We build spray booths with a water curtain, run them at customers' sites under contract and pay for every repair ourselves. We need a wall-mounted six-axis spray painting arm to replace hand spraying in these booths.

1. Quantity is 400 arms a year, at a works cost of no more than 8,000 euros each without the control cabinet.
2. It carries 10 kg at the tool face and reaches 1.5 m from its first axis to the wrist centre.
3. It turns at least 300° at the wall. The gun tilts at least 120° either way from straight. The three large axes reach 180°/s.
4. It bolts to our upright wall plates: four M16 on a 336 mm square and two 12 mm dowels, 230 mm apart, on a line 180 mm below the centre. Our hoists limit it to 180 kg.
5. The tool face follows ISO 9409-1-50-4-M6. One automatic air spray gun comes fitted. Air at 0.6 MPa and paint arrive in 8 mm tube.
6. It works in water-based paint mist, to IP54. The booths are not explosive atmospheres.
7. The cabinet stands outside the booth and draws at most 4 kW, three-phase. The arm must unplug from it without being opened, and the plugs must not fit the wrong way round.
8. When power fails, it holds any pose against 1.5 times the worst load. After three months without power it restarts without being zeroed again, and routine service must not lose its position either.
9. Our fitters must be able to change any motor or hose with the arm still on the wall.
10. The maker is a foundry with a machine shop. Tooling for the whole arm may cost 80,000 euros, and two fitters assemble each arm.

The designer's answer:

**What the wall does to the first axis**

On a floor the J1 drive carries no weight. Here J1 lies level, so it holds the whole arm up all day. With the arm stretched sideways, my mass estimate gives 583 N m at J1, 446 N m at J2 and 151 N m at J3, to be confirmed on the first arm. The other bad case is the arm pointing straight out from the wall. That loads the J1 bearings with about (55×0.23 + 18×0.7 + 17.5×1.05 + 10×1.5 + 3.5×1.75 + 10×1.8) × 9.81 = 0.8 kN m.

For reach I set the shoulder 170 mm off J1, the upper arm at 665 mm, and the wrist centre 655 mm along and 110 mm beside the elbow axis. Stretched out, that is 170 + 665 + 664 = 1,499 mm.

The elbow drive could sit at the shoulder and work through a linkage. At the elbow, its 2.9 kg motor and 3.8 kg reducer cost J1 only 6.7 × 9.81 × 0.835 = 55 N m. That is less than a tenth of the load, and it saves a rod and its joints, so the drive goes in the elbow.

J1 and J2 each have the same type of 2 kW, 7.7 N m motor, so there is one spare to stock. At J1 a 28 to 92 gear pair and a 36.75 to 1 reducer make 120.75 to 1. The motor gives 930 N m before losses, and I rate the axis at 790. A 750 W motor would give 2.4 × 120.75 = 290 N m and could not hold the arm. The reducer is good for 980 N m and its bearings for 2,450 N m. J2 runs at 129 to 1, with a reducer of 784 N m. J3 takes 750 W at 126 to 1: 302 N m from the motor, 245 N m from the reducer. All three reducers are cycloidal.

**Getting the harness through 340°**

I want ±170° at J1. A harness outside the 360 mm base would need π × 360 × 340/360 = 1.07 m of slack, hanging in paint mist. So I buy a hollow reducer and stand the motor 90 mm off the axis. Six cables (14, 9, 9, 9, 6 and 6 mm) pass a sleeve of 39 mm bore and fill a third of it. Frames clamp them in the base. In the turret a third frame holds four of them, and a tie holds the J1 motor's two leads, so the twist stays off the plugs.

Paint and air hoses run outside, over the elbow and under ties on the forearm. A hollow wrist with the hoses inside would look cleaner. It would cost more, and a blocked hose would mean opening the wrist.

**A wrist that carries its own motors**

J5 and J6 could be driven from behind the elbow through nested shafts. I put their 200 W and 100 W motors in the wrist housing instead. They add (1.2×1.38 + 0.65×1.32) × 9.81 = 25 N m at J1, which it can spare, and belts are cheaper than nested shafts. Their four leads pass hollow J4 in a liner of 17 mm bore.

J4 has a 400 W motor, a 20 to 32 belt and a 50 to 1 strain wave unit. Its reducer sets the limit at 39 N m. J5 is limited to 34 N m by its own. J6 drives through a cross shaft on the J5 axis and a pair of mitre gears, and I rate it at 11 N m. I estimate loads of 13, 13 and 0.6 N m. The controller must turn the J6 motor whenever J5 moves, because J5 rolls the cross shaft under its belt.

The payload alone puts 10 × 9.81 × 0.68 = 67 N m on J4's roller bearing, rated 258 N m. A second bearing, 75 × 95 × 10, shares the forearm's bending.

**Eleven patterns, no dies**

The tooling limit decides how the housings are made. There are eleven different castings. Even at 30,000 euros a die, die casting would need 330,000. Sand casting also allows cores, which the closed upper arm and the housings need. It asks for 1.5° of draft, 3 mm of stock on machined faces and walls of 4 mm or more.

The base is ductile iron: it never moves, so its weight loads no drive. The other castings are A356. In iron they would weigh about 2.6 times as much, and all of that would hang on J1.

The reducers of J1 to J5 sit in H7 pilots. Nine M12 screws hold the upper arm to J2, and a 5 mm steel ring under their heads keeps them from sinking into the aluminium. J3 has a similar ring.

Flat covers are laser-cut 5052 sheet, with no pattern or die. The shafts are turned from 42CrMo4 and ground at their seats. The J1 pinion is hobbed and case-hardened 16MnCr5. The tilting body is milled from a 6061 block. Motor plates are 5 mm steel with 3 mm of slot travel for belt tension, and the driven pulleys have no outer flange, so a slack belt slides on.

J1 to J3 have bolted steel stops with polyurethane buffers. The arm's pads lean where they meet the J2 buffer, so its force acts 113 mm from the axis. At J2's peak torque that is 1,960/0.113 = 17.3 kN, 22 mm above the block's foot. It bends the 22.4 mm core, bored 12.5 mm, at about 380 MPa, which hardened and tempered 42CrMo4 holds, as it yields at about 750 MPa. A full-speed overrun bends the block, and it is then replaced. Whether a bending block still stops the arm isn't shown: the energy must be worked out before release, and the block made thicker if it falls short. J4 to J6 have no hard stops, only the controller's limits.

I buy the motors, reducers, belts, pulleys, mitre gears, bearings, seals, connectors, valves and gun.

**Putting it together and taking it apart**

The turret is built on the bench with its J1 reducer and screwed to the base. The J1 motor, J2 drive and upper arm follow. The elbow and the wrist are bench units too, so two fitters can work side by side. The harness is laid in through split glands before the covers close over it; the valves, gun and hoses go on last. Two M12 bosses on the turret take hoist rings.

Two connectors of opposite gender, with coding pins, end the base. Between them a small drawer holds two 4 Ah cells. Each feeds all six encoders through its own diode, so one can be changed while the other holds the positions. A third cell, of 1.2 Ah, sits under the left wrist cover, tied to a tail of the J5 motor plate. It feeds the J5 and J6 encoders while their leads are unplugged.

**Against the brief**

- Cost and tooling: not costed. Both must be priced against 8,000 and 80,000 euros before release. Sand patterns and flat sheet covers serve both; motors in the wrist and outside hoses serve the cost.
- Reach: met to the nearest centimetre, at 1,499 mm.
- Payload: met with the load centred at the tool face. A 10 kg tool centred 200 mm further out takes 10 × 9.81 × 0.305 = 30 N m at J5. With about 3 N m for the wrist's own weight, that is nearly all of its 34.
- Travel: met, 340° at the wall and ±135° at the gun.
- Speed: the motors allow 224, 209 and 238°/s. At full stretch J1 needs 583 × 3.14 = 1.8 kW before losses at 180°/s, so it will lean on short overload there. The motor's torque curve must be checked for that at 3,620 rpm, and the speed then tested on the first arm.
- Mass: 163 kg with spray equipment by estimate, against 180. That is too close to call met until the first arm is weighed.
- Wall plate and tool face: met, with four M16 on a 336 mm square, 12 mm dowel holes 230 mm apart and 180 mm below the centre, and four M6 on a 50 mm circle. The upper wall bolts pull about 1.4 kN each.
- Gun and supplies: met. The gun takes 0.7 MPa, and the manifold takes 8 mm tube.
- IP54: to be tested. Gaskets, lip seals and liquid gasket close the arm. There is no purge, so it can never move to solvent paint.
- 4 kW: to be tested on a painting cycle. The motor ratings add up to 5.45 kW, but the axes do not all work at full power together. The controller must cap their joint draw, and that cap is still to be set.
- Unplugging: met, by two coded connectors on the outside of the base.
- Holding: met by calculation. The J1 brake holds 12 × 120.75 = 1,449 N m, 2.5 times the load. J2 has 3.5 times, J3 2.7 times, and the wrist more. The wrist brakes act through belts, so a broken belt frees its axis. The manual must have these belts changed every year, and the wrist propped before anyone works under it.
- Memory: three months met by calculation. One fresh cell lasts 4 Ah / 1 mA = 4,000 h, or 167 days. Nights switched off drain the cells too, so the pair must be changed within 8,000 - 2,200 = 5,800 h without power. Routine service is met by calculation too. The wrist's leads run through the loop of the J4 belt, so a new belt means unplugging the J5 and J6 encoders. With the base's cells alone, both would have to be zeroed again, so the wrist has its own. That one can run down with the others while the power is off, so a fresh one goes in first, while the base's hold the positions. It then feeds the two encoders for 1.2 Ah / 0.33 mA = 3,600 h. Both pulleys are marked against the housing before any wrist belt comes off, so the new one goes onto the same teeth.
- Repair on the wall: met. The hoses run outside. Each motor comes out under a cover, J4's after its belt guard. A new motor brings a new encoder, so its axis is then zeroed again; during a J4 motor change, the wrist's cell keeps the positions of J5 and J6. The arm must be propped first, because the brake leaves with the motor. A sling from the hoist will do, with the arm stretched out level: at the elbow it then carries at most 583/0.835 = 698 N, or 71 kg of the hoist's 180. A folded arm can pull much harder. For J3's motor it goes round the wrist housing instead.

design.py (build123d, millimetres) builds the pieces and their assembly, and ends with product, the parts list, where each made piece names the folder of its shop programs. Part 1 of 5:

FILE: design.py
"""Wall-mounted six-axis spray painting arm: 1.5 m reach, 10 kg payload."""

import math
from functools import cache
from typing import NamedTuple

from build123d import *


# ---------------------------------------------------------------- axes
# Each link is drawn in its own frame as if the arm stood upright: x forward, y left, z up.
MOUNT_HEIGHT = 1077  # J1 above the tip of the gun
SHOULDER_OUT, SHOULDER_UP = 170, 525
UPPER_ARM = 665
ELBOW_OFFSET = 110
FOREARM = 655
WRIST = 105
POSE = {"J1": -10, "J2": -8, "J3": 20, "J4": -10, "J5": -45, "J6": 0}
TRAVEL = {"J1": (-170, 170), "J2": (-85, 150), "J3": (-185, 80), "J4": (-195, 195), "J5": (-135, 135), "J6": (-360, 360)}

X, Y, Z = Vector(1, 0, 0), Vector(0, 1, 0), Vector(0, 0, 1)
BASE = Plane((0, 0, MOUNT_HEIGHT), x_dir=-Z, z_dir=-X).location
TURRET = BASE * Rot(0, 0, POSE["J1"])
ARM = TURRET * Pos(SHOULDER_OUT, 0, SHOULDER_UP) * Rot(0, POSE["J2"], 0)
ELBOW = ARM * Pos(0, 0, UPPER_ARM) * Rot(0, POSE["J3"], 0)
FORE = ELBOW * Pos(0, 0, ELBOW_OFFSET) * Rot(POSE["J4"], 0, 0)
TILT = FORE * Pos(FOREARM, 0, 0) * Rot(0, POSE["J5"], 0)
TOOL = TILT * Pos(WRIST, 0, 0) * Rot(POSE["J6"], 0, 0)

# ---------------------------------------------------------------- shop sizes
DRAFT_ANGLE = 1.5
DRAFT = math.tan(math.radians(DRAFT_ANGLE))
STOCK = 3  # on cast faces that are machined
BLEND = 6  # where two cast shapes meet
SPOT = 2  # depth of a spot face
EDGE = 0.4  # chamfer on the cut edges that a hand meets
FIT, WIDE_FIT = 0.04, 0.12  # off the diameter of a pilot, up to 100 and above
TIGHT = 0.02  # on the diameter of a press fit; half of it on steel up to 30
GASKET, GASKET_GAP = 1, 0.8  # as cut, and squeezed
MARK, MARK_DEEP = 5, 3  # of the zero marks
PITCH = {3: 0.5, 4: 0.7, 5: 0.8, 6: 1, 8: 1.25, 10: 1.5, 12: 1.75, 16: 2}
CLEARANCE = {3: 3.4, 4: 4.5, 5: 5.5, 6: 6.6, 8: 9, 10: 11, 12: 13.5, 16: 18}
HEAD = {3: (5.5, 2.5), 4: (7, 3), 5: (8.5, 4), 6: (10, 5), 8: (13, 6), 10: (16, 8), 12: (18, 10), 16: (24, 14)}  # ISO 4762: across, key
UP = (Align.CENTER, Align.CENTER, Align.MIN)


# ---------------------------------------------------------------- features
class Bore(NamedTuple):
    """A machined round recess: its mouth, the way out of it, and a lead-in chamfer."""
    at: Vector
    out: Vector
    d: float
    depth: float
    lead: float = 0

    def from_behind(self):
        return Bore(self.at - self.out * self.depth, -self.out, self.d, self.depth)

    def on(self, plane):
        return self._replace(at=plane.from_local_coords(self.at), out=plane.from_local_coords(self.out) - plane.origin)


class Slot(NamedTuple):
    """A milled slot: the centres of its round ends, and the way out of it."""
    start: Vector
    end: Vector
    out: Vector
    wide: float
    depth: float


class Taps(NamedTuple):
    """Tapped holes: blind ones are drilled three pitches deeper than the thread."""
    mouths: list
    out: Vector
    size: int
    pitch: float
    depth: float
    through: bool = False


class Screws(NamedTuple):
    """A set of cap screws: where their heads bear, and the grip from there to the tapped piece."""
    size: int
    length: float
    seats: list
    out: Vector
    grip: float

    def taps(self, through=0):
        depth = through or math.ceil(self.length - self.grip + 2 * PITCH[self.size])
        return Taps([p - self.out * self.grip for p in self.seats], self.out, self.size, PITCH[self.size], depth, bool(through))

    def holes(self, depth=0):
        return [Bore(p, self.out, CLEARANCE[self.size], depth or self.grip) for p in self.seats]

    def spots(self, height, d=0):
        return [Bore(p + self.out * height, self.out, d or HEAD[self.size][0] + 1.5, height) for p in self.seats]

    def pads(self, height, d):
        """Spot faces round the tapped holes."""
        return [Bore(p + self.out * height, self.out, d, height) for p in self.taps().mouths]

    def on(self, plane):
        return self._replace(seats=[plane.from_local_coords(p) for p in self.seats], out=plane.from_local_coords(self.out) - plane.origin)


def facing(at, out, x=None):
    return Plane(at, x_dir=x or (Z if abs(out.X) > 0.9 else X), z_dir=out)


def pilot_r(d):
    return (d - (FIT if d <= 100 else WIDE_FIT)) / 2


def polar(r, angle):
    return r * math.cos(math.radians(angle)), r * math.sin(math.radians(angle))


def circle_of(pcd, count, z=0, start=0):
    return [Vector(*polar(pcd / 2, start + 360 * k / count), z) for k in range(count)]


def sink(*bores):
    """Cuts bores in the part that is being built."""
    cutters = []
    for b in bores:
        mouth = facing(b.at, -b.out)
        cutters.append(Solid.make_cylinder(b.d / 2, b.depth, mouth))
        if b.lead:
            cutters.append(Solid.make_cone(b.d / 2 + b.lead, b.d / 2 - b.lead, 2 * b.lead, mouth))
    add(cutters, mode=Mode.SUBTRACT)


def tap(*sets):
    """Cuts tapped holes in the part that is being built."""
    sink(*[Bore(p, t.out, t.size, t.depth) for t in sets for p in t.mouths])
    if tails := [Bore(p - t.out * t.depth, t.out, t.size - t.pitch, 3 * t.pitch) for t in sets if not t.through for p in t.mouths]:
        sink(*tails)


def slot(*slots):
    """Cuts slots in the part that is being built."""
    ends = lambda s: [(x, 0, s.wide / 2) for x in (0, (s.end - s.start).length)]
    add([prism(facing(s.start, s.out, s.end - s.start), ends(s), -s.depth, 0) for s in slots], mode=Mode.SUBTRACT)


def zero_mark(centre, out, toward, r0, r1, depth=MARK_DEEP):
    """A radial slot. With its axis at zero, a gauge block enters it and its twin across the joint."""
    return Slot(centre + toward * r0, centre + toward * r1, out, MARK, depth)


def tangents(circles):
    """The direction of the outward normal along each straight of a taut outline."""
    return [math.degrees(math.atan2(b[1] - a[1], b[0] - a[0]) - math.acos((a[2] - b[2]) / math.dist(a[:2], b[:2]))) for a, b in zip(circles, circles[1:] + circles[:1])]


def outline(circles, inset=0):
    """The face inside a taut line round circles (x, y, r), which are listed anticlockwise."""
    circles = [(x, y, r - inset) for x, y, r in circles]
    if len(circles) == 1:
        return Face(Wire.make_circle(circles[0][2], Plane(circles[0][:2])))
    rim = lambda c, angle: Vector(c[0], c[1]) + Vector(polar(c[2], angle))
    normals, edges = tangents(circles), []
    for k, c in enumerate(circles):
        a, b = normals[k - 1], normals[k]
        edges += [Edge.make_three_point_arc(rim(c, a), rim(c, a + (b - a) % 360 / 2), rim(c, b)), Edge.make_line(rim(c, b), rim(circles[(k + 1) % len(circles)], b))]
    return Face(Wire(edges))


def prism(plane, circles, z0, z1, inset=0):
    return Solid.extrude(plane.offset(z0) * outline(circles, inset), plane.z_dir * (z1 - z0))


def drafted(plane, circles, z0, z1, parting=0, inset=0):
    """A prism that narrows from the parting toward both ends."""
    halves = []
    for z in {z0, z1} - {parting}:
        half = Solid.extrude_taper(outline(circles, inset), Z * abs(z - parting), DRAFT_ANGLE)
        halves.append(plane.offset(parting) * (half if z > parting else half.mirror(Plane.XY)))
    return halves[0].fuse(*halves[1:]) if halves[1:] else halves[0]


def turned(plane, profile):
    """A solid of revolution about the plane's z from (radius, z) corners."""
    return plane * Solid.revolve(Face(Wire.make_polygon([(r, 0, z) for r, z in profile])), 360, Axis.Z)


def ridge(at, out, pull, reach):
    """What lies beyond a cast face that stands along the pull: its stock rises to a ridge at the parting."""
    corners = [(-reach, STOCK - 1), (0, STOCK - 1 + reach * DRAFT / 1.4), (reach, STOCK - 1), (reach, 60), (-reach, 60)]
    plane = Plane(at, x_dir=pull, z_dir=pull.cross(out)).offset(-400)
    return Solid.extrude(plane * Face(Wire.make_polygon(corners)), plane.z_dir * 800)


def block(x0, x1, y0, y1, z0, z1):
    return Solid.make_box(x1 - x0, y1 - y0, z1 - z0, Plane((x0, y0, z0)))


def rounded_box(x0, x1, y0, y1, r):
    return [(x0 + r, y0 + r, r), (x1 - r, y0 + r, r), (x1 - r, y1 - r, r), (x0 + r, y1 - r, r)]


def revolved(profile):
    """Revolves (radius, z) corners about z in the part that is being built."""
    add(turned(Plane.XY, profile))


SIDE = Plane.XZ  # side outlines are (x, z); their levels count toward the right, which is -y


# ---------------------------------------------------------------- bought drive units
class Servo(NamedTuple):
    """Face on z = 0, shaft along +z, plugs on the +x side."""
    name: str
    frame: float
    length: float
    flange: float
    pilot: float
    pilot_high: float
    pcd: float
    screw: int
    shaft: float
    shaft_long: float
    key: float
    plug_high: float
    grams: float

    def screws(self, length):
        return Screws(self.screw, length, circle_of(self.pcd, 4, -self.flange, 45), -Z, self.flange)

    def shoulder(self):
        return self.pilot_high + 1

    def end_tapped(self):
        return self.shaft > 3 * END_THREAD

    def plug_size(self):
        return Vector(self.plug_high, 0.22 * self.frame, 0.14 * self.length)

    def plug(self, k, side=(0, 0, 0)):
        """The middle of the power plug (0) or the encoder plug (1), or of one of its sides."""
        middle = Vector((self.frame + self.plug_high) / 2, (0.12, -0.12)[k] * self.frame, -self.length * (0.42, 0.72)[k])
        return middle + Vector(*[size * s / 2 for size, s in zip(self.plug_size(), side)])


SERVO_130 = Servo("AC servo motor 2 kW, 7.7 N m, 4500 rpm, with 24 V brake 12 N m and 17 bit absolute encoder", 130, 180, 12, 110, 5, 145, 8, 22, 55, 8, 22, 8600)
SERVO_80 = Servo("AC servo motor 750 W, 2.4 N m, 5000 rpm, with 24 V brake 3.2 N m and 17 bit absolute encoder", 80, 128, 8, 70, 3, 90, 6, 19, 35, 6, 9, 2900)
SERVO_60 = Servo("AC servo motor 400 W, 1.27 N m, 6000 rpm, with 24 V brake 1.5 N m and 17 bit absolute encoder", 60, 116, 7, 50, 3, 70, 5, 14, 24, 5, 7, 1600)
SERVO_60_SHORT = Servo("AC servo motor 200 W, 0.64 N m, 6000 rpm, with 24 V brake 1.5 N m and 17 bit absolute encoder", 60, 98, 7, 50, 3, 70, 5, 14, 24, 5, 7, 1200)
SERVO_40 = Servo("AC servo motor 100 W, 0.32 N m, 6000 rpm, with 24 V brake 0.35 N m and 17 bit absolute encoder", 40, 94, 5, 30, 2.5, 46, 4, 8, 23, 3, 7, 650)
KEY_OUT, KEY_ROOM = {3: 1.2, 5: 2, 6: 2.5, 8: 3}, 0.3  # DIN 6885: a key of this width stands so far out of its shaft, and has this room above it
KEY, KEY_LONG = 3, 10  # in the shafts of the wrist drives
END_THREAD, END_DEPTH = 6, 18  # in the end of the larger motors' shafts
RUN = 0.05  # a side, between the parts of a unit that turn in each other


class Reducer(NamedTuple):
    """The case flange stands on z = 0, its pilot goes down, the output looks up."""
    name: str
    od: float
    flange: float
    pilot: float
    pilot_long: float
    front: float  # diameter of the case above the flange
    out_z: float
    out_d: float
    spigot: float
    spigot_high: float  # negative: a recess
    bore: float
    pcd: float
    count: int
    screw: int
    out_pcd: float
    out_count: int
    out_screw: int
    grams: float
    race: float  # half the section of a main bearing
    pin: tuple = ()  # diameter and length of the diamond pin that clocks the output
    wave: float = 0  # diameter of the wave generator
    boss: float = 0  # length of the case's hub round an input shaft
    input_bearings: tuple = ()  # their levels

    def case_screws(self, length, from_behind=False):
        seats = circle_of(self.pcd, self.count, 0 if from_behind else self.flange, 180 / self.count)
        return Screws(self.screw, length, seats, -Z if from_behind else Z, self.flange)

    def out_screws(self, length, grip):
        return Screws(self.out_screw, length, circle_of(self.out_pcd, self.out_count, self.out_z + grip), Z, grip)

    def cycloidal(self):
        return "cycloidal" in self.name

    def pin_hole(self):
        return Bore(Vector(*polar(self.out_pcd / 2, 180 / self.out_count), self.out_z), Z, self.pin[0] - TIGHT, self.pin[1] / 2)

    def pin_seat(self, plane):
        """The dowel's hole in the link that the output carries."""
        return Bore(self.pin_hole().at, -Z, self.pin[0], self.pin[1] / 2 + 2, 0.5).on(plane)

    def case_top(self):
        return self.out_z - (CYCLOID_STEP if self.cycloidal() else 1.5)

    def seal_z(self):
        return self.case_top() - 1.5 * self.race

    def bearing_levels(self):
        return [self.seal_z() - 1 - 2 * self.race, 2 - self.pilot_long][:1 + self.cycloidal()]

    def out_taps(self):
        return Taps(circle_of(self.out_pcd, self.out_count, self.out_z), Z, self.out_screw, PITCH[self.out_screw], 2 * self.out_screw, True)


CYCLOID_BACK, CYCLOID_STEP = 6, 6  # the carrier stands out of the case at both ends
CORD, GROOVE_DEEP, GROOVE_WIDE, GROOVE_IN = 2, 1.6, 2.7, 6  # the O-rings of the cycloidal reducers, so far from a seat's mouth
J1_REDUCER = Reducer("hollow cycloidal reducer 100C, 36.75 to 1, 980 N m, main bearings 2450 N m, with a ball bearing for its centre gear", 250, 25, 199, 16, 199, 50, 176, 100, 5, 50, 233, 14, 10, 142, 9, 12, 14600, 5, (8, 20))
J2_REDUCER = Reducer("cycloidal reducer 80N, 129 to 1, 784 N m, main bearings 2150 N m", 189, 22, 160, 20, 160, 48, 140, 80, 5, 30, 175, 16, 8, 112, 9, 12, 9300, 5, (8, 20))
J3_REDUCER = Reducer("cycloidal reducer 25N, 126 to 1, 245 N m, main bearings 784 N m", 133, 18, 113, 15, 113, 40, 96, 46, 4, 22, 123, 16, 5, 72, 9, 8, 3800, 4.25, (6, 14))
J4_REDUCER = Reducer("hollow strain wave reducer, size 25, 50 to 1, 39 N m, crossed roller bearing 258 N m", 115, 9, 90, 27.5, 90, 21, 76, 40, -3, 36, 102, 12, 4, 57, 12, 4, 2000, 3.5, wave=61)
J5_REDUCER = Reducer("flat strain wave reducer, size 20, 80 to 1, 34 N m, crossed roller bearing 187 N m, keyed input shaft on two sealed ball bearings",
                     90, 8, 70, 3, 72, 23, 60, 22, 3, 13, 81, 12, 3, 36, 8, 4, 900, 2.5, wave=49, boss=6, input_bearings=(-9, 11))
J6_REDUCER = Reducer("cup strain wave reducer, size 17, 50 to 1, 16 N m, crossed roller bearing 64 N m, keyed input shaft on two sealed ball bearings",
                     62, 33.5, 48, 4, 62, 35, 43, 10, 2.5, 13, 56, 8, 3, 23, 6, 4, 720, 4, wave=41, boss=22, input_bearings=(-26, -10))
INPUT_BEARING, INPUT_BOSS = (10, 22, 6), 30


class Belt(NamedTuple):
    """A round-tooth belt 9 wide round a motor pulley at the origin and a driven one on +x."""
    pitch: int
    teeth: int
    small: int
    large: int

    def radii(self):
        return [n * self.pitch / math.tau for n in (self.small, self.large)]

    def centres(self):
        (r1, r2), c = self.radii(), self.pitch * self.teeth / 3
        for _ in range(30):
            a = math.asin((r1 - r2) / c)
            c = (self.pitch * self.teeth - r1 * (math.pi + 2 * a) - r2 * (math.pi - 2 * a)) / (2 * math.cos(a))
        return c

    def point(self, s, h):
        """The point s along the loop, clockwise from the top of the motor pulley, and h outside the pitch line."""
        (r1, r2), c = self.radii(), self.centres()
        a = math.asin((r1 - r2) / c)
        run, wrap = c * math.cos(a), r2 * (math.pi - 2 * a)
        if s < run:
            return (r1 + h) * math.sin(a) + s * math.cos(a), (r1 + h) * math.cos(a) - s * math.sin(a)
        if s < run + wrap:
            t = math.pi / 2 - a - (s - run) / r2
            return c + (r2 + h) * math.cos(t), (r2 + h) * math.sin(t)
        if s < 2 * run + wrap:
            s -= run + wrap
            return c + (r2 + h) * math.sin(a) - s * math.cos(a), -(r2 + h) * math.cos(a) - s * math.sin(a)
        t = a - math.pi / 2 - (s - 2 * run - wrap) / r1
        return (r1 + h) * math.cos(t), (r1 + h) * math.sin(t)

    def phase(self, k):
        """The angle of a groove of the motor pulley (0) or the driven one (1)."""
        x, y = self.point((self.teeth - 1.5 if k == 0 else math.ceil(self.centres() / self.pitch) + 1.5) * self.pitch, 0)
        return math.degrees(math.atan2(y, x - k * self.centres()))


J4_BELT, J5_BELT, J6_BELT = Belt(5, 50, 20, 32), Belt(3, 111, 36, 36), Belt(3, 140, 24, 24)
BELT_WIDE = 9
PULLEY_HUB, PULLEY_FLANGE, PULLEY_FACE = 6, 1, 10
BELT_MIDDLE, PULLEY_LONG = PULLEY_HUB + PULLEY_FLANGE + PULLEY_FACE / 2, PULLEY_HUB + 2 * PULLEY_FLANGE + PULLEY_FACE
SET_SCREW, SET_SCREW_LONG = 3, 5  # they only keep the keyed hubs in place along their shafts


class Mount(NamedTuple):
    """A motor on a plate that slides to tension its belt."""
    servo: Servo
    outline: list
    screws: Screws
    slide: Vector
    at: Plane
    belt: Belt
    belt_at: Plane

    def motor_screws(self):
        return self.servo.screws(self.servo.flange + 5)

    def rotor_at(self):
        return Plane(self.at.origin, x_dir=self.belt_at.x_dir, z_dir=self.at.z_dir)

    def driven_at(self):
        return Plane(self.belt_at.from_local_coords((self.belt.centres(), 0, 0)), x_dir=self.belt_at.x_dir, z_dir=self.belt_at.z_dir)


class InputGear(NamedTuple):
    """Sold with a cycloidal reducer; reach is from the motor's face to the reducer's flange."""
    servo: Servo
    reducer: Reducer
    seal: tuple
    reach: float

    def seat_z(self):
        return self.servo.shaft_long + GEAR_GRIP

    def screw(self):
        return Screws(END_THREAD, 25, [Z * (self.seat_z() + GEAR_RING[2])], Z, GEAR_GRIP + GEAR_RING[2])


GEAR_GRIP, GEAR_RING = 11, (6.2, 10, 1)  # DIN 7603: a copper ring under the screw's head keeps the grease from the keyway and the motor


class Stop(NamedTuple):
    """A limit block on its pad: the spigot takes the shear, the screw holds the foot down."""
    at: Vector
    out: Vector

    def face(self):
        return Bore(self.at + self.out * STOCK, self.out, 2 * STOP_BOSS + 1, STOCK)

    def socket(self):
        return Bore(self.at, self.out, STOP_SPIGOT, STOP_SPIGOT_LONG + 0.5, 0.5)

    def screw(self):
        return Screws(12, 80, [self.at + self.out * STOP_LONG], self.out, STOP_LONG + self.socket().depth)


STOP_FOOT, STOP_FOOT_HIGH, STOP_CORE, STOP_LONG, STOP_BOSS, STOP_SPIGOT, STOP_SPIGOT_LONG = 38, 6, 22.4, 44, 21.5, 24, 14
STOP_BUFFER, STOP_WASHER = (22, 42, 35), (13, 24, 2.5)  # bore, outside, length; the buffer is stretched over the core


class Cover(NamedTuple):
    """A cast cup with its rim on z = 0, held by screws that sit in scallops."""
    low: list
    high: list
    height: float
    edge: float
    wall: float
    points: list
    size: int
    length: float
    head: float
    boss: float = 0  # radius at the foot of a boss under each head

    def screws(self):
        return Screws(self.size, self.length, [Vector(x, y, self.head) for x, y in self.points], Z, self.head + GASKET_GAP)

    def seats(self):
        return self.screws().spots(SPOT, HEAD[self.size][0] + 0.6)

    def scallop(self):
        return HEAD[self.size][0] / 2 + 1.5


# ---------------------------------------------------------------- base and J1
FOOT, FOOT_THICK, FOOT_HOLES = 400, 22, 336
BASE_R, BASE_HIGH, BASE_WALL = 180, 215, 10
BOX_END, BOX_HALF, BOX_HIGH = -305, 98, 160
BOX_WINDOW = rounded_box(28, 132, -76, 76, 12)  # (z, y)
DECK_UNDER, DECK_TOP, DECK_SEAT, DECK_PAD = 92, 104, 108, 92
WALL_BOLTS = Screws(16, 55, [Vector(x, y, FOOT_THICK - SPOT) for x in (-FOOT_HOLES / 2, FOOT_HOLES / 2) for y in (-FOOT_HOLES / 2, FOOT_HOLES / 2)], Z, FOOT_THICK - SPOT)
FOOT_SPOTS = [spot._replace(lead=EDGE) for spot in WALL_BOLTS.spots(SPOT, 32)]
FOOT_DOWELS = [Bore(Vector(FOOT_HOLES / 2 + 12, y, 0), -Z, 12, 14, 0.5) for y in (-115, 115)]
FOOT_RECESS, FOOT_COVER_R, FOOT_COVER_THICK = Bore(Vector(), -Z, 346, 9, EDGE), 172.5, 3  # the cover lies sunk in the mounting face
FOOT_COVER_AT = facing(Z * (FOOT_RECESS.depth - GASKET_GAP), -Z)
FOOT_COVER_SCREWS = Screws(4, 10, circle_of(334, 8, FOOT_COVER_THICK, 22.5), Z, FOOT_COVER_THICK + GASKET_GAP)
FOOT_FACE, BOX_FACE, BASE_RIM = facing(Vector(), -Z), facing(X * BOX_END, -X), facing(Z * BASE_HIGH, Z)
BASE_MARK = zero_mark(Z * BASE_HIGH, Z, -Y, 160, 181)
J1_AT = facing((0, 0, DECK_SEAT + J1_REDUCER.out_z), -Z)  # carrier on the deck, case on the turret
J1_OUT_SCREWS = J1_REDUCER.out_screws(35, DECK_SEAT - DECK_UNDER - SPOT).on(J1_AT)
J1_CASE_SCREWS = J1_REDUCER.case_screws(45).on(J1_AT)
DECK_FACE = Bore(Z * (DECK_SEAT + STOCK), Z, 2 * DECK_PAD + 4, STOCK)
DECK_BORE = Bore(Z * DECK_SEAT, Z, J1_REDUCER.spigot, DECK_SEAT - DECK_UNDER, 0.8)
SLEEVE_D, SLEEVE_BORE, SLEEVE_FLANGE, SLEEVE_FLANGE_THICK, SLEEVE_PILOT, SLEEVE_LONG = 45, 39, 78, 5, 11, 133
SLEEVE_AT = facing((0, 0, DECK_SEAT - J1_REDUCER.spigot_high), Z)
SLEEVE_SCREWS = Screws(4, 12, circle_of(66, 4, -SLEEVE_FLANGE_THICK, 45), -Z, SLEEVE_FLANGE_THICK)
J1_STOP, J1_STOP_UNDER = Stop(Vector(-220, 0, 175), Z), 136
J1_STOP_SEAT = facing(*J1_STOP)
J1_STOP_TAP = J1_STOP.screw().taps(J1_STOP.at.Z - J1_STOP.socket().depth - J1_STOP_UNDER)
DECK_HOLES, DECK_PLUG_LONG = Taps(circle_of(300, 6, DECK_TOP), Z, 8, PITCH[8], DECK_TOP - DECK_UNDER, True), 10  # they hold the casting on the mill and are plugged
RING_TERMINAL_HOLE = 6.4  # hole in the ring
RING_TERMINAL_B = 12  # ring's outer diameter
RING_TERMINAL_T = 1  # ring thickness
RING_TERMINAL_F = 13  # from the stud's axis to the sleeve
RING_TERMINAL_H = 13.5  # sleeve length
RING_TERMINAL_BARREL = 5.6  # barrel's outer diameter; its bore is BARREL - 2 T
RING_TERMINAL_BARRELL = 6.2  # barrel length
RING_TERMINAL_SLEEVE = 6.7  # sleeve diameter before crimping
EARTH_BOSS, EARTH_BOSS_HIGH = 20, 12
EARTH_SCREW = Screws(6, 10, [Vector(-120, 0, DECK_UNDER - EARTH_BOSS_HIGH + SPOT - RING_TERMINAL_T)], -Z, RING_TERMINAL_T)
EARTH_FACE = EARTH_SCREW.pads(SPOT, EARTH_BOSS + 4)
CLAMP_X, CLAMP_Y, CLAMP_HALF, CLAMP_THICK, CLAMP_Z = -112, 36, 18, 16, (20, 66)  # they keep the twist of J1 from the connectors
CLAMP_PADS = [rounded_box(CLAMP_X - CLAMP_THICK - 2, CLAMP_X + 2, y - CLAMP_HALF - 1, y + CLAMP_HALF + 1, 4) for y in (CLAMP_Y, -CLAMP_Y)]
CLAMP_CUTTER, RIB_UNDER = 7, 60  # the cutter's room round a pad
CLAMP_LEVELS, POWER_CABLES, SIGNAL_CABLES = (56, 44, 30), (9, 9, 14), (6, 6, 9)  # to J1, to J2, and the trunk to the elbow
CLAMP_HOLES = Screws(5, 55, [Vector(CLAMP_X - CLAMP_THICK / 2, y, CLAMP_Z[0]) for y in (-13, 13)], -Z, CLAMP_Z[1] - CLAMP_Z[0])
CLAMP_SCREWS = CLAMP_HOLES._replace(seats=[p + Y * s * CLAMP_Y for s in (1, -1) for p in CLAMP_HOLES.seats])  # driven through the foot, once the panel is on

PANEL_THICK = 5
PANEL_AT = Plane((BOX_END - GASKET_GAP, 0, BOX_HIGH / 2), x_dir=Z, z_dir=-X)  # x up the base, y to the left
PANEL_OUTLINE = rounded_box(-71, 71, -93, 93, 7)
PANEL_SCREWS = Screws(5, 14, [Vector(x, y, PANEL_THICK) for x in (-62, 62) for y in (-84, 0, 84)], Z, PANEL_THICK + GASKET_GAP)
SOCKET_Y, SOCKET_CUT, SOCKET_HOLES = 43, (65, 35), (83, 32)  # heavy-duty connectors, size 10B
SOCKET_BODY, SOCKET_FLANGE, SOCKET_HIGH, HOOD_HIGH, INSERT_DEEP = (73, 43), 5, 28, 52, 14
SOCKET_SCREWS = Screws(4, 10, [Vector(i * SOCKET_HOLES[0] / 2, s * SOCKET_Y + j * SOCKET_HOLES[1] / 2, PANEL_THICK + SOCKET_FLANGE) for s in (-1, 1) for i in (-1, 1) for j in (-1, 1)], Z, SOCKET_FLANGE)
LATCH_X, LATCH_Z, LATCH_PEG, LEVER_THICK = 24, 36, 5, 3  # the levers hook over pegs on the hood
CODING_PIN = (27, 12, 4, 8)  # x, y, diameter, length: at opposite ends in the power and the signal connector
BATTERY_SLOT, BATTERY_LID = rounded_box(-39, 39, -12.5, 12.5, 3), rounded_box(-53, 53, -17, 17, 5)  # cells and board draw out with a lid between the connectors
BATTERY_LID_AT = Plane.XY.offset(PANEL_THICK + GASKET_GAP)
BATTERY_LID_SCREWS = Screws(4, 12, [Vector(x, 0, PANEL_THICK) for x in (-46, 46)], Z, PANEL_THICK + GASKET_GAP)
TRAY_THICK, TRAY_HALF, TRAY_DEEP, TRAY_FOOT = 1.5, 37, 102, 18
TRAY_AT = Plane((0, -10.5, 0))  # in the lid's frame
TRAY_SCREWS = Screws(4, 6, [Vector(x, 11, -TRAY_THICK) for x in (-28, 28)], -Z, TRAY_THICK)
CELL_D, CELL_LONG, CELL_DEPTHS, CELL_TIES = 18.5, 50.5, (22, 41), (-14, 14)
TIE_WIDE, TIE_THICK = 4.8, 1.3
TIE_REACH = (CELL_D + TIE_THICK) / 2
BOARD_SIZE, BOARD_HOLES, BOARD_CORNER, BOARD_THICK, BOARD_STANDOFF = (72, 40), (62, 30), 2, 1.6, 8.5
STANDOFF_D = 4.2
BOARD_AT = Plane((0, TRAY_THICK + BOARD_STANDOFF, -80), x_dir=-X, z_dir=Y)  # in the tray's frame
CELL_PLUGS, ENCODER_PLUG = [(-22, 6), (-22, -6)], (14, -13)
BOARD_POINTS = [Vector(i * BOARD_HOLES[0] / 2, j * BOARD_HOLES[1] / 2) for i in (-1, 1) for j in (-1, 1)]

# ---------------------------------------------------------------- turret and J2
RING_R, RING_UNDER, FLOOR_Z, DRUM_TOP = 177, 218, 237, 312
RING_STEP = [(155, RING_UNDER - 4), (160, RING_UNDER - 1)]  # (radius, z): the ring's cast underside rises clear of the base's rim
HUB_R, GEAR_ROOM_TOP = 131, 210
DRUM_PLAN = [(-25, 0, 151), (-78, -93, 45), (35, -93, 45), (100, -40, 26), (104, 0, 25), (100, 40, 26), (35, 93, 45), (-78, 93, 45)]
DRUM_WALL, DRUM_FLANGE, DRUM_MOUTH, HOOD_SEAT_END = 10, 14, 6, 64
BARREL_R, BARREL_RIGHT, BARREL_LEFT = 103, -104, 72
NECK_SIDE = [(SHOULDER_OUT, SHOULDER_UP, 101), (92, 244, 20), (114, 244, 20)]
NECK_RIGHT, NECK_LEFT, NECK_WALL = -97, 66, 9
NECK_ROOT, NECK_WAY = (70, 84), rounded_box(-40, 40, FLOOR_Z + 2, DRUM_TOP - DRUM_FLANGE, 18)  # x, and (y, z): in the drum the neck's rear wall goes on down to the floor, with a way for the harness
J1_MODULE, J1_PINION_TEETH, J1_WHEEL_TEETH = 1.5, 28, 92
J1_CENTRES = J1_MODULE * (J1_PINION_TEETH + J1_WHEEL_TEETH) / 2
PINION_WIDE, WHEEL_WIDE, WHEEL_UNDER = 24, 18, 184
J1_MOTOR_AT = facing((-J1_CENTRES, 0, FLOOR_Z), -Z, Y)
J1_MOTOR_SCREWS = SERVO_130.screws(25).on(J1_MOTOR_AT)
J1_PINION_AT = J1_MOTOR_AT.offset(SERVO_130.shoulder())
PINION_LONG, PINION_JOURNAL, PINION_NECK, BACKLASH = SERVO_130.shaft_long + 1 - SERVO_130.shoulder(), 9.5, 36, 0.12
SEAL_LEAD = (1.8, 3.5)  # DIN 3760: the cone that opens a lip, a side and long
END_WASHER_D, END_WASHER_THICK, END_WASHER_SUNK, END_SCREW_LONG = 31, 10.5, 6, 20  # a cup in the pinion's end, whose O-ring shuts the keyway
END_CORD, END_GROOVE_DEEP, END_GROOVE, END_WASHER_PLAY = 1.5, 1.15, (1.8, 3.9), 0.2
J1_SEAT = Bore(J1_AT.origin, -Z, J1_REDUCER.pilot, J1_REDUCER.pilot_long + 2, 0.8)
J1_SEAL, PINION_SEAL = (SLEEVE_D, 62, 8), (48, 62, 8)  # the pinion's teeth pass its lip freely
J1_MOTOR_PAD = rounded_box(-156, 50, -68, 68, 24)
J1_MOTOR_SEAT = Bore(J1_MOTOR_AT.origin, Z, SERVO_130.pilot, SERVO_130.pilot_high + 1, 0.8)
J1_MOTOR_SEAL = Bore(J1_MOTOR_AT.origin - Z * J1_MOTOR_SEAT.depth, Z, PINION_SEAL[1], 9, 0.5)
PINION_WELL = Bore(J1_MOTOR_SEAL.at - Z * J1_MOTOR_SEAL.depth, Z, PINION_SEAL[0] + 2, 47)
SLEEVE_SEAL = Bore(Z * FLOOR_Z, Z, J1_SEAL[1], 11.5, 0.5)
SLEEVE_WAY = Bore(Z * (FLOOR_Z - SLEEVE_SEAL.depth), Z, 50, FLOOR_Z - SLEEVE_SEAL.depth - GEAR_ROOM_TOP)
CENTRE_BEARING = (60, 78, 10)  # it carries the centre gear beyond its wheel
CENTRE_SEAT = Bore(Z * GEAR_ROOM_TOP, -Z, CENTRE_BEARING[1] - TIGHT, CENTRE_BEARING[2], 0.5)  # a shrink fit: the bearing, pressed on its gear, drops into the hub warmed to 80 C
CENTRE_HUB, CENTRE_PINION, CENTRE_PINION_Z, CENTRE_END_PLAY = 62, 72, (-14, -2), 0.4  # the centre gear's small end slides into mesh with the reducer's spur gears
CARRIER_BEARING, CARRIER_BEARING_Z = (55, 72, 9), 0  # a 6811 that comes in the reducer's carrier takes the centre gear's small end
CENTRE_RELIEF = Bore(CENTRE_SEAT.at + Z * CENTRE_SEAT.depth, -Z, 73, 1)
FRAME_X, FRAME_HALF, FRAME_TOP, FRAME_FOOT = (54, 66), 32, 294, 10  # a strain relief frame keeps the twist of J1 from the turret's plugs and glands
FRAME_WAYS = {(1, 1): (23, 272), (-1, 1): (-22, 272), (1, 2): (6, 282), (-1, 2): (-6, 270)}  # (y, z) by connector and tier
FRAME_SCREWS = Screws(5, 20, [Vector(42, y, FLOOR_Z + FRAME_FOOT) for y in (-24, 24)], Z, FRAME_FOOT)
MOTOR_TIE_Z = 274  # the leads of the J1 motor are tied to its housing
PLUG, PLUG_PITCH = 10, 1  # grease plugs
J1_PLUGS = Taps([Vector(8, y, FLOOR_Z) for y in (-52, 52)], Z, PLUG, PLUG_PITCH, FLOOR_Z - GEAR_ROOM_TOP, True)
LUG_X, LUG_HALF, LUG_ROOT_HALF = -J1_STOP.at.X, 13, 28  # it meets the J1 stop
LUG = [(190, 194, 8), (LUG_X + 6, 194, 8), (LUG_X + 6, 232, 8), (190, 246, 8)]
LUG_ROOT = [(140, 228, 8), (194, 228, 8), (194, 242, 8), (148, 276, 8)]
RING_MARK = zero_mark(Z * (RING_UNDER - 2), -Z, -Y, 171, 182, 2 + MARK_DEEP)
RING_SEAT, RING_SPOT = 233, 5
RING_SCREWS = Screws(8, 14, [Vector(*polar(161, s * angle), RING_SEAT) for s in (-1, 1) for angle in (90, 110)], Z, 0)  # they close the fixing points for hose brackets
RING_TAPS = RING_SCREWS.taps(RING_SEAT - RING_UNDER + 4)
HOIST, HOIST_BOSS, HOIST_FACE, HOIST_ROOT, HOIST_INNER = (38, 275), 16, 141, 120, 110  # (x, z) of two M12 for swivel hoist rings, over the centre of mass with the arm folded
HOIST_RIB = [(HOIST[0], z, HOIST_BOSS - 2) for z in (FLOOR_Z, HOIST[1])]  # inside, each boss runs down to the floor, which feeds it as it freezes
HOIST_TAPS = [Taps([Vector(HOIST[0], s * HOIST_FACE, HOIST[1])], Y * s, 12, PITCH[12], 22) for s in (1, -1)]
HOIST_SEATS = [facing(t.mouths[0], t.out) for t in HOIST_TAPS]
HOIST_FACES = [Bore(t.mouths[0] + t.out * STOCK, t.out, 2 * HOIST_BOSS + 2, STOCK) for t in HOIST_TAPS]

J2_POINT = Vector(SHOULDER_OUT, 0, SHOULDER_UP)
J2_SEAT_Y, J2_WALL_Y, J2_MOTOR_Y, J2_RECESS = -74, -10, 12, 172
J2_AT = facing(J2_POINT + Y * J2_SEAT_Y, -Y)
J2_CASE_SCREWS = J2_REDUCER.case_screws(40).on(J2_AT)
J2_MOTOR_AT = facing(J2_POINT + Y * J2_MOTOR_Y, -Y, -Z)
J2_MOTOR_SCREWS = SERVO_130.screws(22).on(J2_MOTOR_AT)
J2_LIP = Bore(J2_POINT + Y * BARREL_RIGHT, -Y, J2_REDUCER.od + 2, J2_SEAT_Y - BARREL_RIGHT, 0.8)
J2_COLLAR = [(SHOULDER_OUT, SHOULDER_UP, J2_LIP.d / 2 + NECK_WALL), (88, 445, 12)]  # a wall round the reducer's flange shuts the neck, and ties its side and the stop's boss to the seat
J2_SEAT = Bore(J2_AT.origin, -Y, J2_REDUCER.pilot, J2_REDUCER.pilot_long + 2, 0.8)
J2_MOTOR_FACE = Bore(J2_MOTOR_AT.origin + Y * STOCK, Y, J2_RECESS - 4, STOCK)
J2_MOTOR_SEAT = Bore(J2_MOTOR_AT.origin, Y, SERVO_130.pilot, SERVO_130.pilot_high + 1, 0.8)
J2_SEAL = Bore(J2_MOTOR_AT.origin - Y * J2_MOTOR_SEAT.depth, Y, 62, 9, 0.5)
J2_GEAR_WAY = Bore(J2_SEAL.at - Y * J2_SEAL.depth, Y, 50, J2_SEAL.at.Y - J2_SEAL.depth - J2_WALL_Y)
J2_GEAR = InputGear(SERVO_130, J2_REDUCER, (40, 62, 7), J2_MOTOR_Y - J2_SEAT_Y)
J2_PLUGS = Taps([J2_MOTOR_AT.origin + X * x for x in (-73, 73)], Y, 8, PLUG_PITCH, J2_MOTOR_Y - J2_WALL_Y, True)
NECK_WINDOW = [(116, 385, 25), (146, 392, 20)]  # the leads of the J2 motor pass here
NECK_PAD_Y = -100


def amid(joint):
    """The middle of a joint's range."""
    return sum(TRAVEL[joint]) / 2


J2_STOP_R, J3_STOP_R, OVERRUN = 132, 121, 1.5  # the arm meets the buffers so many degrees past its range
J2_STOP = Stop(J2_POINT + Y * NECK_PAD_Y + Z.rotate(Axis.Y, 180 + amid("J2")) * J2_STOP_R, -Y)
BARREL_MARK = zero_mark(J2_LIP.at, -Y, X, 91, 107)
GLAND, GLAND_PITCH, POWER_TRUNK, SIGNAL_TRUNK = 25, 1.5, POWER_CABLES[2], SIGNAL_CABLES[2]
GLAND_ACROSS, GLAND_HIGH, GLAND_SPACING = 29, 27, 40  # split glands: the trunks' plugs pass their holes one by one
TURRET_GLANDS = Taps([Vector(118, NECK_PAD_Y, 358 - k * GLAND_SPACING) for k in (0, 1)], -Y, GLAND, GLAND_PITCH, NECK_RIGHT + NECK_WALL - NECK_PAD_Y, True)
NECK_PAD = [(J2_STOP.at.X, J2_STOP.at.Z, STOP_BOSS), *[(p.X, p.Z, 20) for p in TURRET_GLANDS.mouths[::-1]]]
MANIFOLD_AT = Plane((-30, -141, 275), x_dir=X, z_dir=-Y)
MANIFOLD_PAD = rounded_box(-76, 16, 258, 292, 10)
MANIFOLD_THICK, MANIFOLD_HALF, MANIFOLD_PORTS, HOSE_D = 26, 15, (-14, 14), 8
MANIFOLD_SCREWS = Screws(5, 35, [Vector(x, 0, MANIFOLD_THICK) for x in (-35, 35)], Z, MANIFOLD_THICK)

HOOD = Cover([(-27, 0, 146), (-100, -68, 48), (34, -88, 28), (34, 88, 28), (-100, 68, 48)],
             [(-50, 0, 117), (-104, -53, 46), (32, -76, 26), (32, 76, 26), (-104, 53, 46)],
             225, 24, 5, [(x, s * y) for x, y in ((-20, 108), (-120, 103)) for s in (-1, 1)], 6, 45, 32, boss=7.2)
HOOD_ROOF = Plane((62, 0, 212), x_dir=(1, 0, 0.39), z_dir=(-0.39, 0, 1))  # it falls toward the rear
HOOD_AT = facing((0, 0, DRUM_TOP + GASKET_GAP), Z)
HOOD_SEAT, CAP_SEAT, BARREL_FACE, NECK_PAD_FACE = facing(Z * DRUM_TOP, Z), facing(J2_POINT + Y * BARREL_LEFT, Y), facing(J2_LIP.at, -Y), facing(J2_STOP.at, -Y)
SHOULDER_CAP = Cover([(0, 0, 100), (-140, -42, 52)], [(5, 5, 89), (-84, -30, 38)], 167, 20, 5, [(93, 0), (0, 93), (0, -93), (-183, -55)], 6, 35, 20, boss=6.5)
SHOULDER_CAP_AT = Plane(J2_POINT + Y * (BARREL_LEFT + GASKET_GAP), x_dir=Z, z_dir=Y)  # x up, y forward

# ---------------------------------------------------------------- upper arm and J3
ARM_MIDDLE, ARM_HALF, ARM_WALL, ARM_CHAMFER = -149, 35, 7, 17
ARM_ROWS = [(10, 97), (120, 88), (230, 78), (340, 71), (450, 67), (560, 66), (655, 66)]  # height, half width
ARM_INNER, ARM_OUTER = -108, -186
SHOULDER_HUB_R, ELBOW_HUB_R = 106, 78
J2_OUT_AT = facing((0, J2_SEAT_Y, 0), -Y)
LOAD_RING = 5  # steel under the heads of the reducers' screws
J2_OUT_SCREWS = J2_REDUCER.out_screws(40, 17 + LOAD_RING).on(J2_OUT_AT)
J3_SEAT_Y = -78
J3_OUT_AT = facing((0, J3_SEAT_Y, UPPER_ARM), -Y)
J3_OUT_SCREWS = J3_REDUCER.out_screws(35, 16 + LOAD_RING).on(J3_OUT_AT)


class Hub(NamedTuple):
    """An end of the upper arm: a seat for the reducer inside, a pocket with a lid outside."""
    z: float
    r: float
    reducer: Reducer
    screws: Screws
    at: Plane
    mark: Vector

    def pocket(self):
        return self.r - 17

    def web(self):
        return self.screws.grip - LOAD_RING

    def ring_at(self):
        return self.at.offset(self.reducer.out_z + self.web())

    def bores(self):
        seat = self.ring_at().origin.Y + self.web()
        return [Bore(Vector(0, ARM_INNER, self.z), Y, self.reducer.front + 6, ARM_INNER - seat, 0.8), Bore(Vector(0, seat, self.z), Y, self.reducer.spigot, self.web(), 0.8)]

    def floor(self):
        return Bore(self.ring_at().origin - Y * STOCK, -Y, self.reducer.out_pcd + 28, STOCK)

    def zero_mark(self):
        return zero_mark(Vector(0, ARM_INNER, self.z), Y, self.mark, self.r - 8, self.r + 4)

    def rim(self):
        return facing((0, ARM_INNER, self.z), Y)

    def lid_at(self):
        return facing((0, ARM_OUTER, self.z), -Y)

    def lid_screws(self):
        return Screws(4, 10, circle_of(2 * self.pocket() + 11, 6, LID_THICK, 30), Z, LID_THICK)


LID_THICK = 2
SHOULDER_HUB, ELBOW_HUB = Hub(0, SHOULDER_HUB_R, J2_REDUCER, J2_OUT_SCREWS, J2_OUT_AT, X), Hub(UPPER_ARM, ELBOW_HUB_R, J3_REDUCER, J3_OUT_SCREWS, J3_OUT_AT, -X)
PAD_INNER, PAD_OUTER, PAD_CORNER, PAD_LEAN = -115, -158, 6, 30  # flat pads on both flanks meet the buffers of J2 and J3 along their length
J2_STRIKE, J3_STRIKE = [180 - (TRAVEL[joint][1] - amid(joint)) - OVERRUN for joint in ("J2", "J3")]  # from the arm's length to a stop that it meets
J2_PAD_FACE = [Vector(polar(J2_STOP_R, 90 - J2_STRIKE)) + Vector(along, STOP_BUFFER[1] / 2 + PAD_CORNER).rotate(Axis.Z, 90 - PAD_LEAN) for along in (-26, 10)]
J2_PAD = [(p.X, p.Y, PAD_CORNER) for p in J2_PAD_FACE] + [(54, 230, PAD_CORNER)]
J3_PAD_Z, J3_PAD_X = UPPER_ARM - polar(J3_STOP_R, J3_STRIKE)[0], polar(J3_STOP_R, J3_STRIKE)[1] - STOP_BUFFER[1] / 2
J3_PAD = rounded_box(44, J3_PAD_X + 0.6, J3_PAD_Z - 24, J3_PAD_Z + 24, PAD_CORNER)
ARM_WINDOW = [(0, 185, 42), (0, 490, 42)]  # outline of the harness cover
ARM_PLATE_THICK, ARM_PLATE_LAND = 5, 15
ARM_PLATE_AT = facing((0, ARM_OUTER - GASKET_GAP, 0), -Y)
ARM_PLATE_FACES = [facing(Z * ARM_PLATE_THICK, Z), facing(Vector(), -Z)]
ARM_PLATE_SEAT = facing((0, ARM_OUTER, ARM_WINDOW[0][1]), -Y)
ARM_PLATE_SCREWS = Screws(4, 14, [Vector(x, y, ARM_PLATE_THICK) for x in (-35, 35) for y in (185, 287, 388, 490)], Z, ARM_PLATE_THICK + GASKET_GAP)
ARM_PLATE_GLANDS = Taps([Vector(0, y, ARM_PLATE_THICK) for y in (185, 185 + GLAND_SPACING)], Z, GLAND, GLAND_PITCH, ARM_PLATE_THICK, True)
CLEAT_HIGH, CLEAT_Z, CLEAT_WAYS = 20, (320, 470), (-7, 7)
CLEAT_SCREWS = Screws(4, 25, [Vector(x, z, ARM_PLATE_THICK + CLEAT_HIGH) for z in CLEAT_Z for x in (-21, 21)], Z, CLEAT_HIGH)
ARM_GLANDS = Taps([Vector(-70, ARM_MIDDLE, 442 + k * GLAND_SPACING) for k in (0, 1)], -X, GLAND, GLAND_PITCH, 13, True)
GLAND_PAD_FACE = facing(ARM_GLANDS.mouths[0], -X)
GLAND_PAD, GLAND_PAD_HALF = rounded_box(ARM_GLANDS.mouths[0].X - STOCK, -55, 422, 502, 6), 18

# ---------------------------------------------------------------- elbow and J4
ELBOW_REAR, ELBOW_FRONT, ELBOW_WALL = -80, 118, 8
ELBOW_ROWS = [(-90, 66, 52, 64), (-35, 67, 44, 64), (20, 68, 40, 63), (75, 70, 58, 62), (130, 71, 106, 69)]  # x, radius round J4, height and radius of the belly
ELBOW_BARREL_R, ELBOW_RIGHT, ELBOW_LEFT = 77, -104, 110
J3_WALL_Y, J3_MOTOR_Y, J3_WALL, J3_RECESS = -50, 52, 12, 124
J3_AT = facing((0, J3_SEAT_Y, 0), -Y)
J3_CASE_SCREWS = J3_REDUCER.case_screws(30).on(J3_AT)
J3_MOTOR_AT = facing((0, J3_MOTOR_Y, 0), -Y, -X)
J3_MOTOR_SCREWS = SERVO_80.screws(18).on(J3_MOTOR_AT)
J3_LIP = Bore(Y * ELBOW_RIGHT, -Y, J3_REDUCER.od + 2, J3_SEAT_Y - ELBOW_RIGHT, 0.8)
J3_SEAT = Bore(J3_AT.origin, -Y, J3_REDUCER.pilot, J3_WALL_Y - J3_SEAT_Y, 0.8)
J3_SEAL = Bore(Y * J3_WALL_Y, -Y, 47, 7, 0.5)
J3_GEAR_WAY = Bore(Y * (J3_WALL_Y + J3_SEAL.depth), -Y, 38, J3_WALL - J3_SEAL.depth)
J3_MOTOR_FACE = Bore(Y * (J3_MOTOR_Y + STOCK), Y, J3_RECESS - 3, STOCK)
J3_MOTOR_SEAT = Bore(J3_MOTOR_AT.origin, Y, SERVO_80.pilot, J3_WALL, 0.8)
J3_LEAD_WAY = Bore(Vector(-51, J3_MOTOR_Y + STOCK, 0), Y, 20, J3_WALL + STOCK + 1)
J3_GEAR = InputGear(SERVO_80, J3_REDUCER, (30, 47, 7), J3_MOTOR_Y - J3_SEAT_Y)
J3_STOP = Stop(Y * NECK_PAD_Y + Z.rotate(Axis.Y, -amid("J3")) * J3_STOP_R, -Y)
ELBOW_BARREL_FACE = facing(J3_LIP.at, -Y)
ELBOW_MARK = zero_mark(J3_LIP.at, -Y, -X, 63, 81)
J3_PLUGS = [Taps([Vector(73 * s, -55, 0)], X * s, 8, PLUG_PITCH, 18, True) for s in (-1, 1)]
J3_PLUG_FACES = [Bore(t.mouths[0] + t.out * STOCK, t.out, 14, STOCK) for t in J3_PLUGS]
J4_POINT = Z * ELBOW_OFFSET
J4_SEAT_X, J4_WALL, REAR_WALL = 70, 14, 12
J4_AT = facing(J4_POINT + X * J4_SEAT_X, X)
J4_CASE_SCREWS = J4_REDUCER.case_screws(18).on(J4_AT)
J4_MOUTH = Bore(J4_POINT + X * ELBOW_FRONT, X, 118, ELBOW_FRONT - J4_SEAT_X, 0.8)
J4_SEAT = Bore(J4_AT.origin, X, J4_REDUCER.pilot, J4_WALL, 0.8)
J4_INPUT_BEARING = (30, 42, 7)
J4_REAR_BEARING = Bore(J4_POINT + X * ELBOW_REAR, -X, J4_INPUT_BEARING[1] - TIGHT, J4_INPUT_BEARING[2], 0.5)
J4_INPUT_WAY = Bore(J4_REAR_BEARING.at + X * J4_REAR_BEARING.depth, -X, 38, REAR_WALL - J4_REAR_BEARING.depth)
J4_MOTOR_AT = facing((ELBOW_REAR, 0, ELBOW_OFFSET - J4_BELT.centres()), -X, Y)
J4_WINDOW = rounded_box(-33, 39, -33, 33, 6)  # round the motor and its plugs
J4_PLATE = [(-45, -20, 7), (-25, -25, 6.5), (25, -25, 6.5), (45, -20, 7), (45, 20, 7), (25, 25, 6.5), (-25, 25, 6.5), (-45, 20, 7)]
MOTOR_PLATE, SLOT, WASHER = 5, 3, 0.8  # plate thickness, travel for the belt's tension
J4_PLATE_SCREWS = Screws(4, 14, [Vector(x, y, MOTOR_PLATE + WASHER) for x in (-45, 45) for y in (-18, 18)], Z, MOTOR_PLATE + WASHER)
J4_BELT_AT = facing(J4_MOTOR_AT.offset(MOTOR_PLATE + 1).origin, -X, Z)
REAR_LEAD_WAY = Bore(Vector(ELBOW_REAR, -41, 118), -X, 20, REAR_WALL)

J4_INPUT_D, J4_INPUT_BORE, J4_INPUT_FLANGE, J4_INPUT_PILOT, J4_INPUT_END = 30, 22, 48, 28, -33.5
J4_INPUT_SCREWS = Screws(3, 10, circle_of(40, 6, -5), -Z, 5)
J4_INPUT_AT = J4_AT.offset(J4_INPUT_END)
J4_INPUT_JOURNAL = ELBOW_REAR + J4_REAR_BEARING.depth - J4_INPUT_AT.origin.X
J4_INPUT_TIP = J4_BELT_AT.origin.X - PULLEY_LONG - J4_INPUT_AT.origin.X
J4_INPUT_KEY = J4_INPUT_TIP + 4
J4_GENERATOR_TAPS = J4_INPUT_SCREWS.on(Plane.XY.offset(J4_INPUT_END)).taps(5.5)
LINER_D, LINER_WALL, LINER_LONG, LINER_LIP = 20, 1.5, 211, 2  # it stops on a lip in the J4 shaft, and its far end runs in a bush
NOSE_AT = facing(J4_MOUTH.at, X)
NOSE_R, NOSE_FLANGE, NOSE_LONG, NOSE_TIP_R = 70, 8, 32, 58
NOSE_SCREWS = Screws(4, 16, circle_of(128, 8, NOSE_FLANGE, 22.5), Z, NOSE_FLANGE)
NOSE_POCKETS = NOSE_SCREWS.spots(NOSE_LONG - NOSE_FLANGE, 8)
NOSE_BEARING, NOSE_SEAL = (75, 95, 10), (80, 100, 10)
NOSE_BEARING_Z, NOSE_SEAL_Z = 3, 20
NOSE_MARK = zero_mark(Z * NOSE_LONG, Z, X, 55.5, 64)
LOAD_PAD, LOAD_PAD_Z = [(8, 0, 26), (52, 0, 26)], 184
BRACKET_AT = Plane((0, 0, LOAD_PAD_Z), x_dir=X, z_dir=Z)
BRACKET_THICK, BRACKET_HALF, BRACKET_HIGH, BRACKET_FOOT, BRACKET_WINDOW = 3, 42, 56, 62, (27, 14)
BRACKET_SCREWS = Screws(6, 12, [Vector(x, 0, BRACKET_THICK) for x in (18, 48)], Z, BRACKET_THICK)
VALVE_AT, REGULATOR_AT = [Plane((0, y, 35), x_dir=Z, z_dir=-X) for y in (-20, 20)]  # in the bracket's frame
VALVE_THICK, VALVE_HOLES, VALVE_OUTLETS, COIL_TOP, FITTING_D, FITTING_LONG = 36, (-14, 14), (-6.5, 6.5), 50, 11, 16
VALVE_SCREWS = Screws(4, 10, [p.from_local_coords((x, 0, -BRACKET_THICK)) for p in (VALVE_AT, REGULATOR_AT) for x in VALVE_HOLES], X, BRACKET_THICK)

ELBOW_CAP = Cover([(0, 0, 74)], [(0, 0, 70)], 80, 9, 4.5, [polar(67.5, a) for a in (0, 120, 240)], 5, 25, 14)
ELBOW_CAP_AT = Plane((0, ELBOW_LEFT + GASKET_GAP, 0), x_dir=Vector(0.5, 0, -0.866), z_dir=Y)
REAR_COVER = Cover([(ELBOW_OFFSET, 0, 66), (51, 0, 64)], [(ELBOW_OFFSET - 2, 0, 62), (55, 0, 60)], 63, 17, 4.5, [(x, s * y) for x, y in ((151, 42), (10, 40)) for s in (-1, 1)], 4, 25, 16)
REAR_COVER_AT = Plane((ELBOW_REAR - GASKET_GAP, 0, 0), x_dir=Z, z_dir=-X)  # x up, y to the left

# the trunks enter the housing's side, so the rear cover comes off with no lead on it
INLET_AT = Plane((-50, -72, 113), x_dir=-X, z_dir=-Y)  # x to the rear, y down
INLET_FLANGE, INLET_BODY, INLET_ROOM, INLET_PAD = rounded_box(-18, 18, -34, 34, 4), rounded_box(-18, 18, -22, 22, 4), rounded_box(-15, 8, -19, 19, 9), rounded_box(-22, 22, -37, 37, 10)
INLET_HIGH, INLET_LEVEL, INLET_DEEP, VALVE_CABLE = 30, 16, 20, 4
INLET_WAYS = [(10, POWER_TRUNK), (-5, SIGNAL_TRUNK), (-15, VALVE_CABLE)]
INLET_SCREWS = Screws(4, 12, [Vector(x, y, 5) for x in (-10, 10) for y in (-28, 28)], Z, 5)

# a guard over the J4 belt carries the liner's bush, the clamp and the plug block of the wrist's leads
GUARD_THICK, SPACER = 3, (4.3, 8, 30)
GUARD_AT = Plane((ELBOW_REAR - SPACER[2], 0, 0), x_dir=Z, z_dir=-X)  # x up, y to the left
GUARD_BUSHES = [Vector(ELBOW_OFFSET, 0), Vector(REAR_LEAD_WAY.at.Z, REAR_LEAD_WAY.at.Y)]
GUARD_SCREWS = Screws(4, 40, [Vector(x, y, GUARD_THICK) for x, y in ((6, 0), (142, -16), (142, 16))], Z, GUARD_THICK + SPACER[2])
GUARD_OUTLINE = [(6, 0, 8), (44, -42, 6), (GUARD_BUSHES[1].X, GUARD_BUSHES[1].Y, 16), (142, -16, 8), (142, 16, 8), (ELBOW_OFFSET, 20, 10), (44, 18, 6)]
BUSH_D, BUSH_FLANGE, BUSH_MOUTH, BUSH_STEP = 24, 28, 16.5, 3
BUSH_HOLES = [Bore(p + Z * GUARD_THICK, Z, BUSH_D, GUARD_THICK) for p in GUARD_BUSHES]
LEAD_POWER, LEAD_SIGNAL = {3: 8, 4: 7, 5: 6, 6: 6}, 5
LEAD_ROWS, LEAD_PITCH, LEAD_SPREAD = (21.5, 12), 12, 3.3  # power above signals; J5 beside J6; from the middle of their bundle
JUNCTION, JUNCTION_Y, JUNCTION_TOP, PLUG_SIZE, PLUG_SUNK = (40, 56), (0, -30), 27, (20, 10, 8), 10  # the wrist's leads plug in beside the trunks' tails
JUNCTION_PLUGS = [Vector(JUNCTION[1], y + s * LEAD_PITCH / 2, z) for y in JUNCTION_Y for s in (-1, 1) for z in LEAD_ROWS]
GUARD_FOOT, LEAD_CLAMP = 6, (78, 88)
JUNCTION_SCREWS = Screws(4, 10, [Vector(JUNCTION[0] - 5, y, GUARD_THICK + GUARD_FOOT) for y in (-26, 4)], Z, GUARD_FOOT)
LEAD_CLAMP_SCREWS = Screws(4, 10, [Vector(sum(LEAD_CLAMP) / 2, y, GUARD_THICK + GUARD_FOOT) for y in (-18, 18)], Z, GUARD_FOOT)

# ---------------------------------------------------------------- forearm, J5 and J6
SHAFT_AT = facing((J4_SEAT_X + J4_REDUCER.out_z, 0, 0), X)
SHAFT_WEB, SHAFT_BORE = 10, 67
SHAFT_SCREWS = Screws(4, 16, circle_of(J4_REDUCER.out_pcd, J4_REDUCER.out_count, SHAFT_WEB), Z, SHAFT_WEB)
TUBE_START, TUBE_END, TUBE_D, TUBE_BORE = 166, 435, 90, 76
TUBE_FLANGE, TUBE_PILOT, TUBE_PCD, TUBE_FLANGES = 112, 84, 101.5, (22, 12)
SHAFT_FLANGE_THICK, PILOT_LONG = 14, 4
TUBE_AT = facing((TUBE_START, 0, 0), X)
TUBE_LONG = TUBE_END - TUBE_START
TUBE_REAR_SCREWS = Screws(5, 30, circle_of(TUBE_PCD, 8, TUBE_FLANGES[0], 22.5), Z, TUBE_FLANGES[0])
TUBE_FRONT_SCREWS = Screws(5, 22, circle_of(TUBE_PCD, 8, TUBE_LONG - TUBE_FLANGES[1], 22.5), -Z, TUBE_FLANGES[1])
TUBE_PIN = (5, 12)  # a dowel clocks each end
TUBE_PIN_HOLES = [Bore(Vector(-TUBE_PCD / 2, 0, z), out, TUBE_PIN[0] - TIGHT, TUBE_PIN[1] / 2) for z, out in ((0, -Z), (TUBE_LONG, Z))]
SHAFT_END = Plane.XY.offset(TUBE_START - SHAFT_AT.origin.X)
SHAFT_PIN_SEAT, NECK_PIN_SEAT = [Bore(b.at, -b.out, TUBE_PIN[0], b.depth + 2, 0.5).on(plane) for b, plane in zip(TUBE_PIN_HOLES, (SHAFT_END, TUBE_AT))]
SHAFT_MARK = zero_mark(SHAFT_END.origin, Z, X, TUBE_FLANGE / 2, TUBE_FLANGE / 2 + 4, SHAFT_FLANGE_THICK)
BUNG_X, BUNG_LONG, BUNG_D = 421, 16, TUBE_BORE + 2  # it grips the wrist's leads and shuts the tube
BUNG_WAYS = {(5, 0): (13, 24), (5, 1): (-14, 20), (6, 0): (-10, 9.5), (6, 1): (18, 9.5)}  # (y, z) by axis and plug
TIE_X = (258, 272)
BUNDLE_ANGLE, BUNDLE_R = 112, 10  # the hoses on the forearm, from its left

J5_POINT = X * FOREARM
WRIST_SIDE = [(FOREARM, 0, 57.5), (474, 30, 27.5), (474, -30, 27.5)]
WRIST_HALF, WRIST_WALL, FORK_GAP, CHEEK_WALL = 64, 11.5, 37, 6
FORK_SLOT = [(582, 20), (535, 60)]  # where the ramp begins and ends
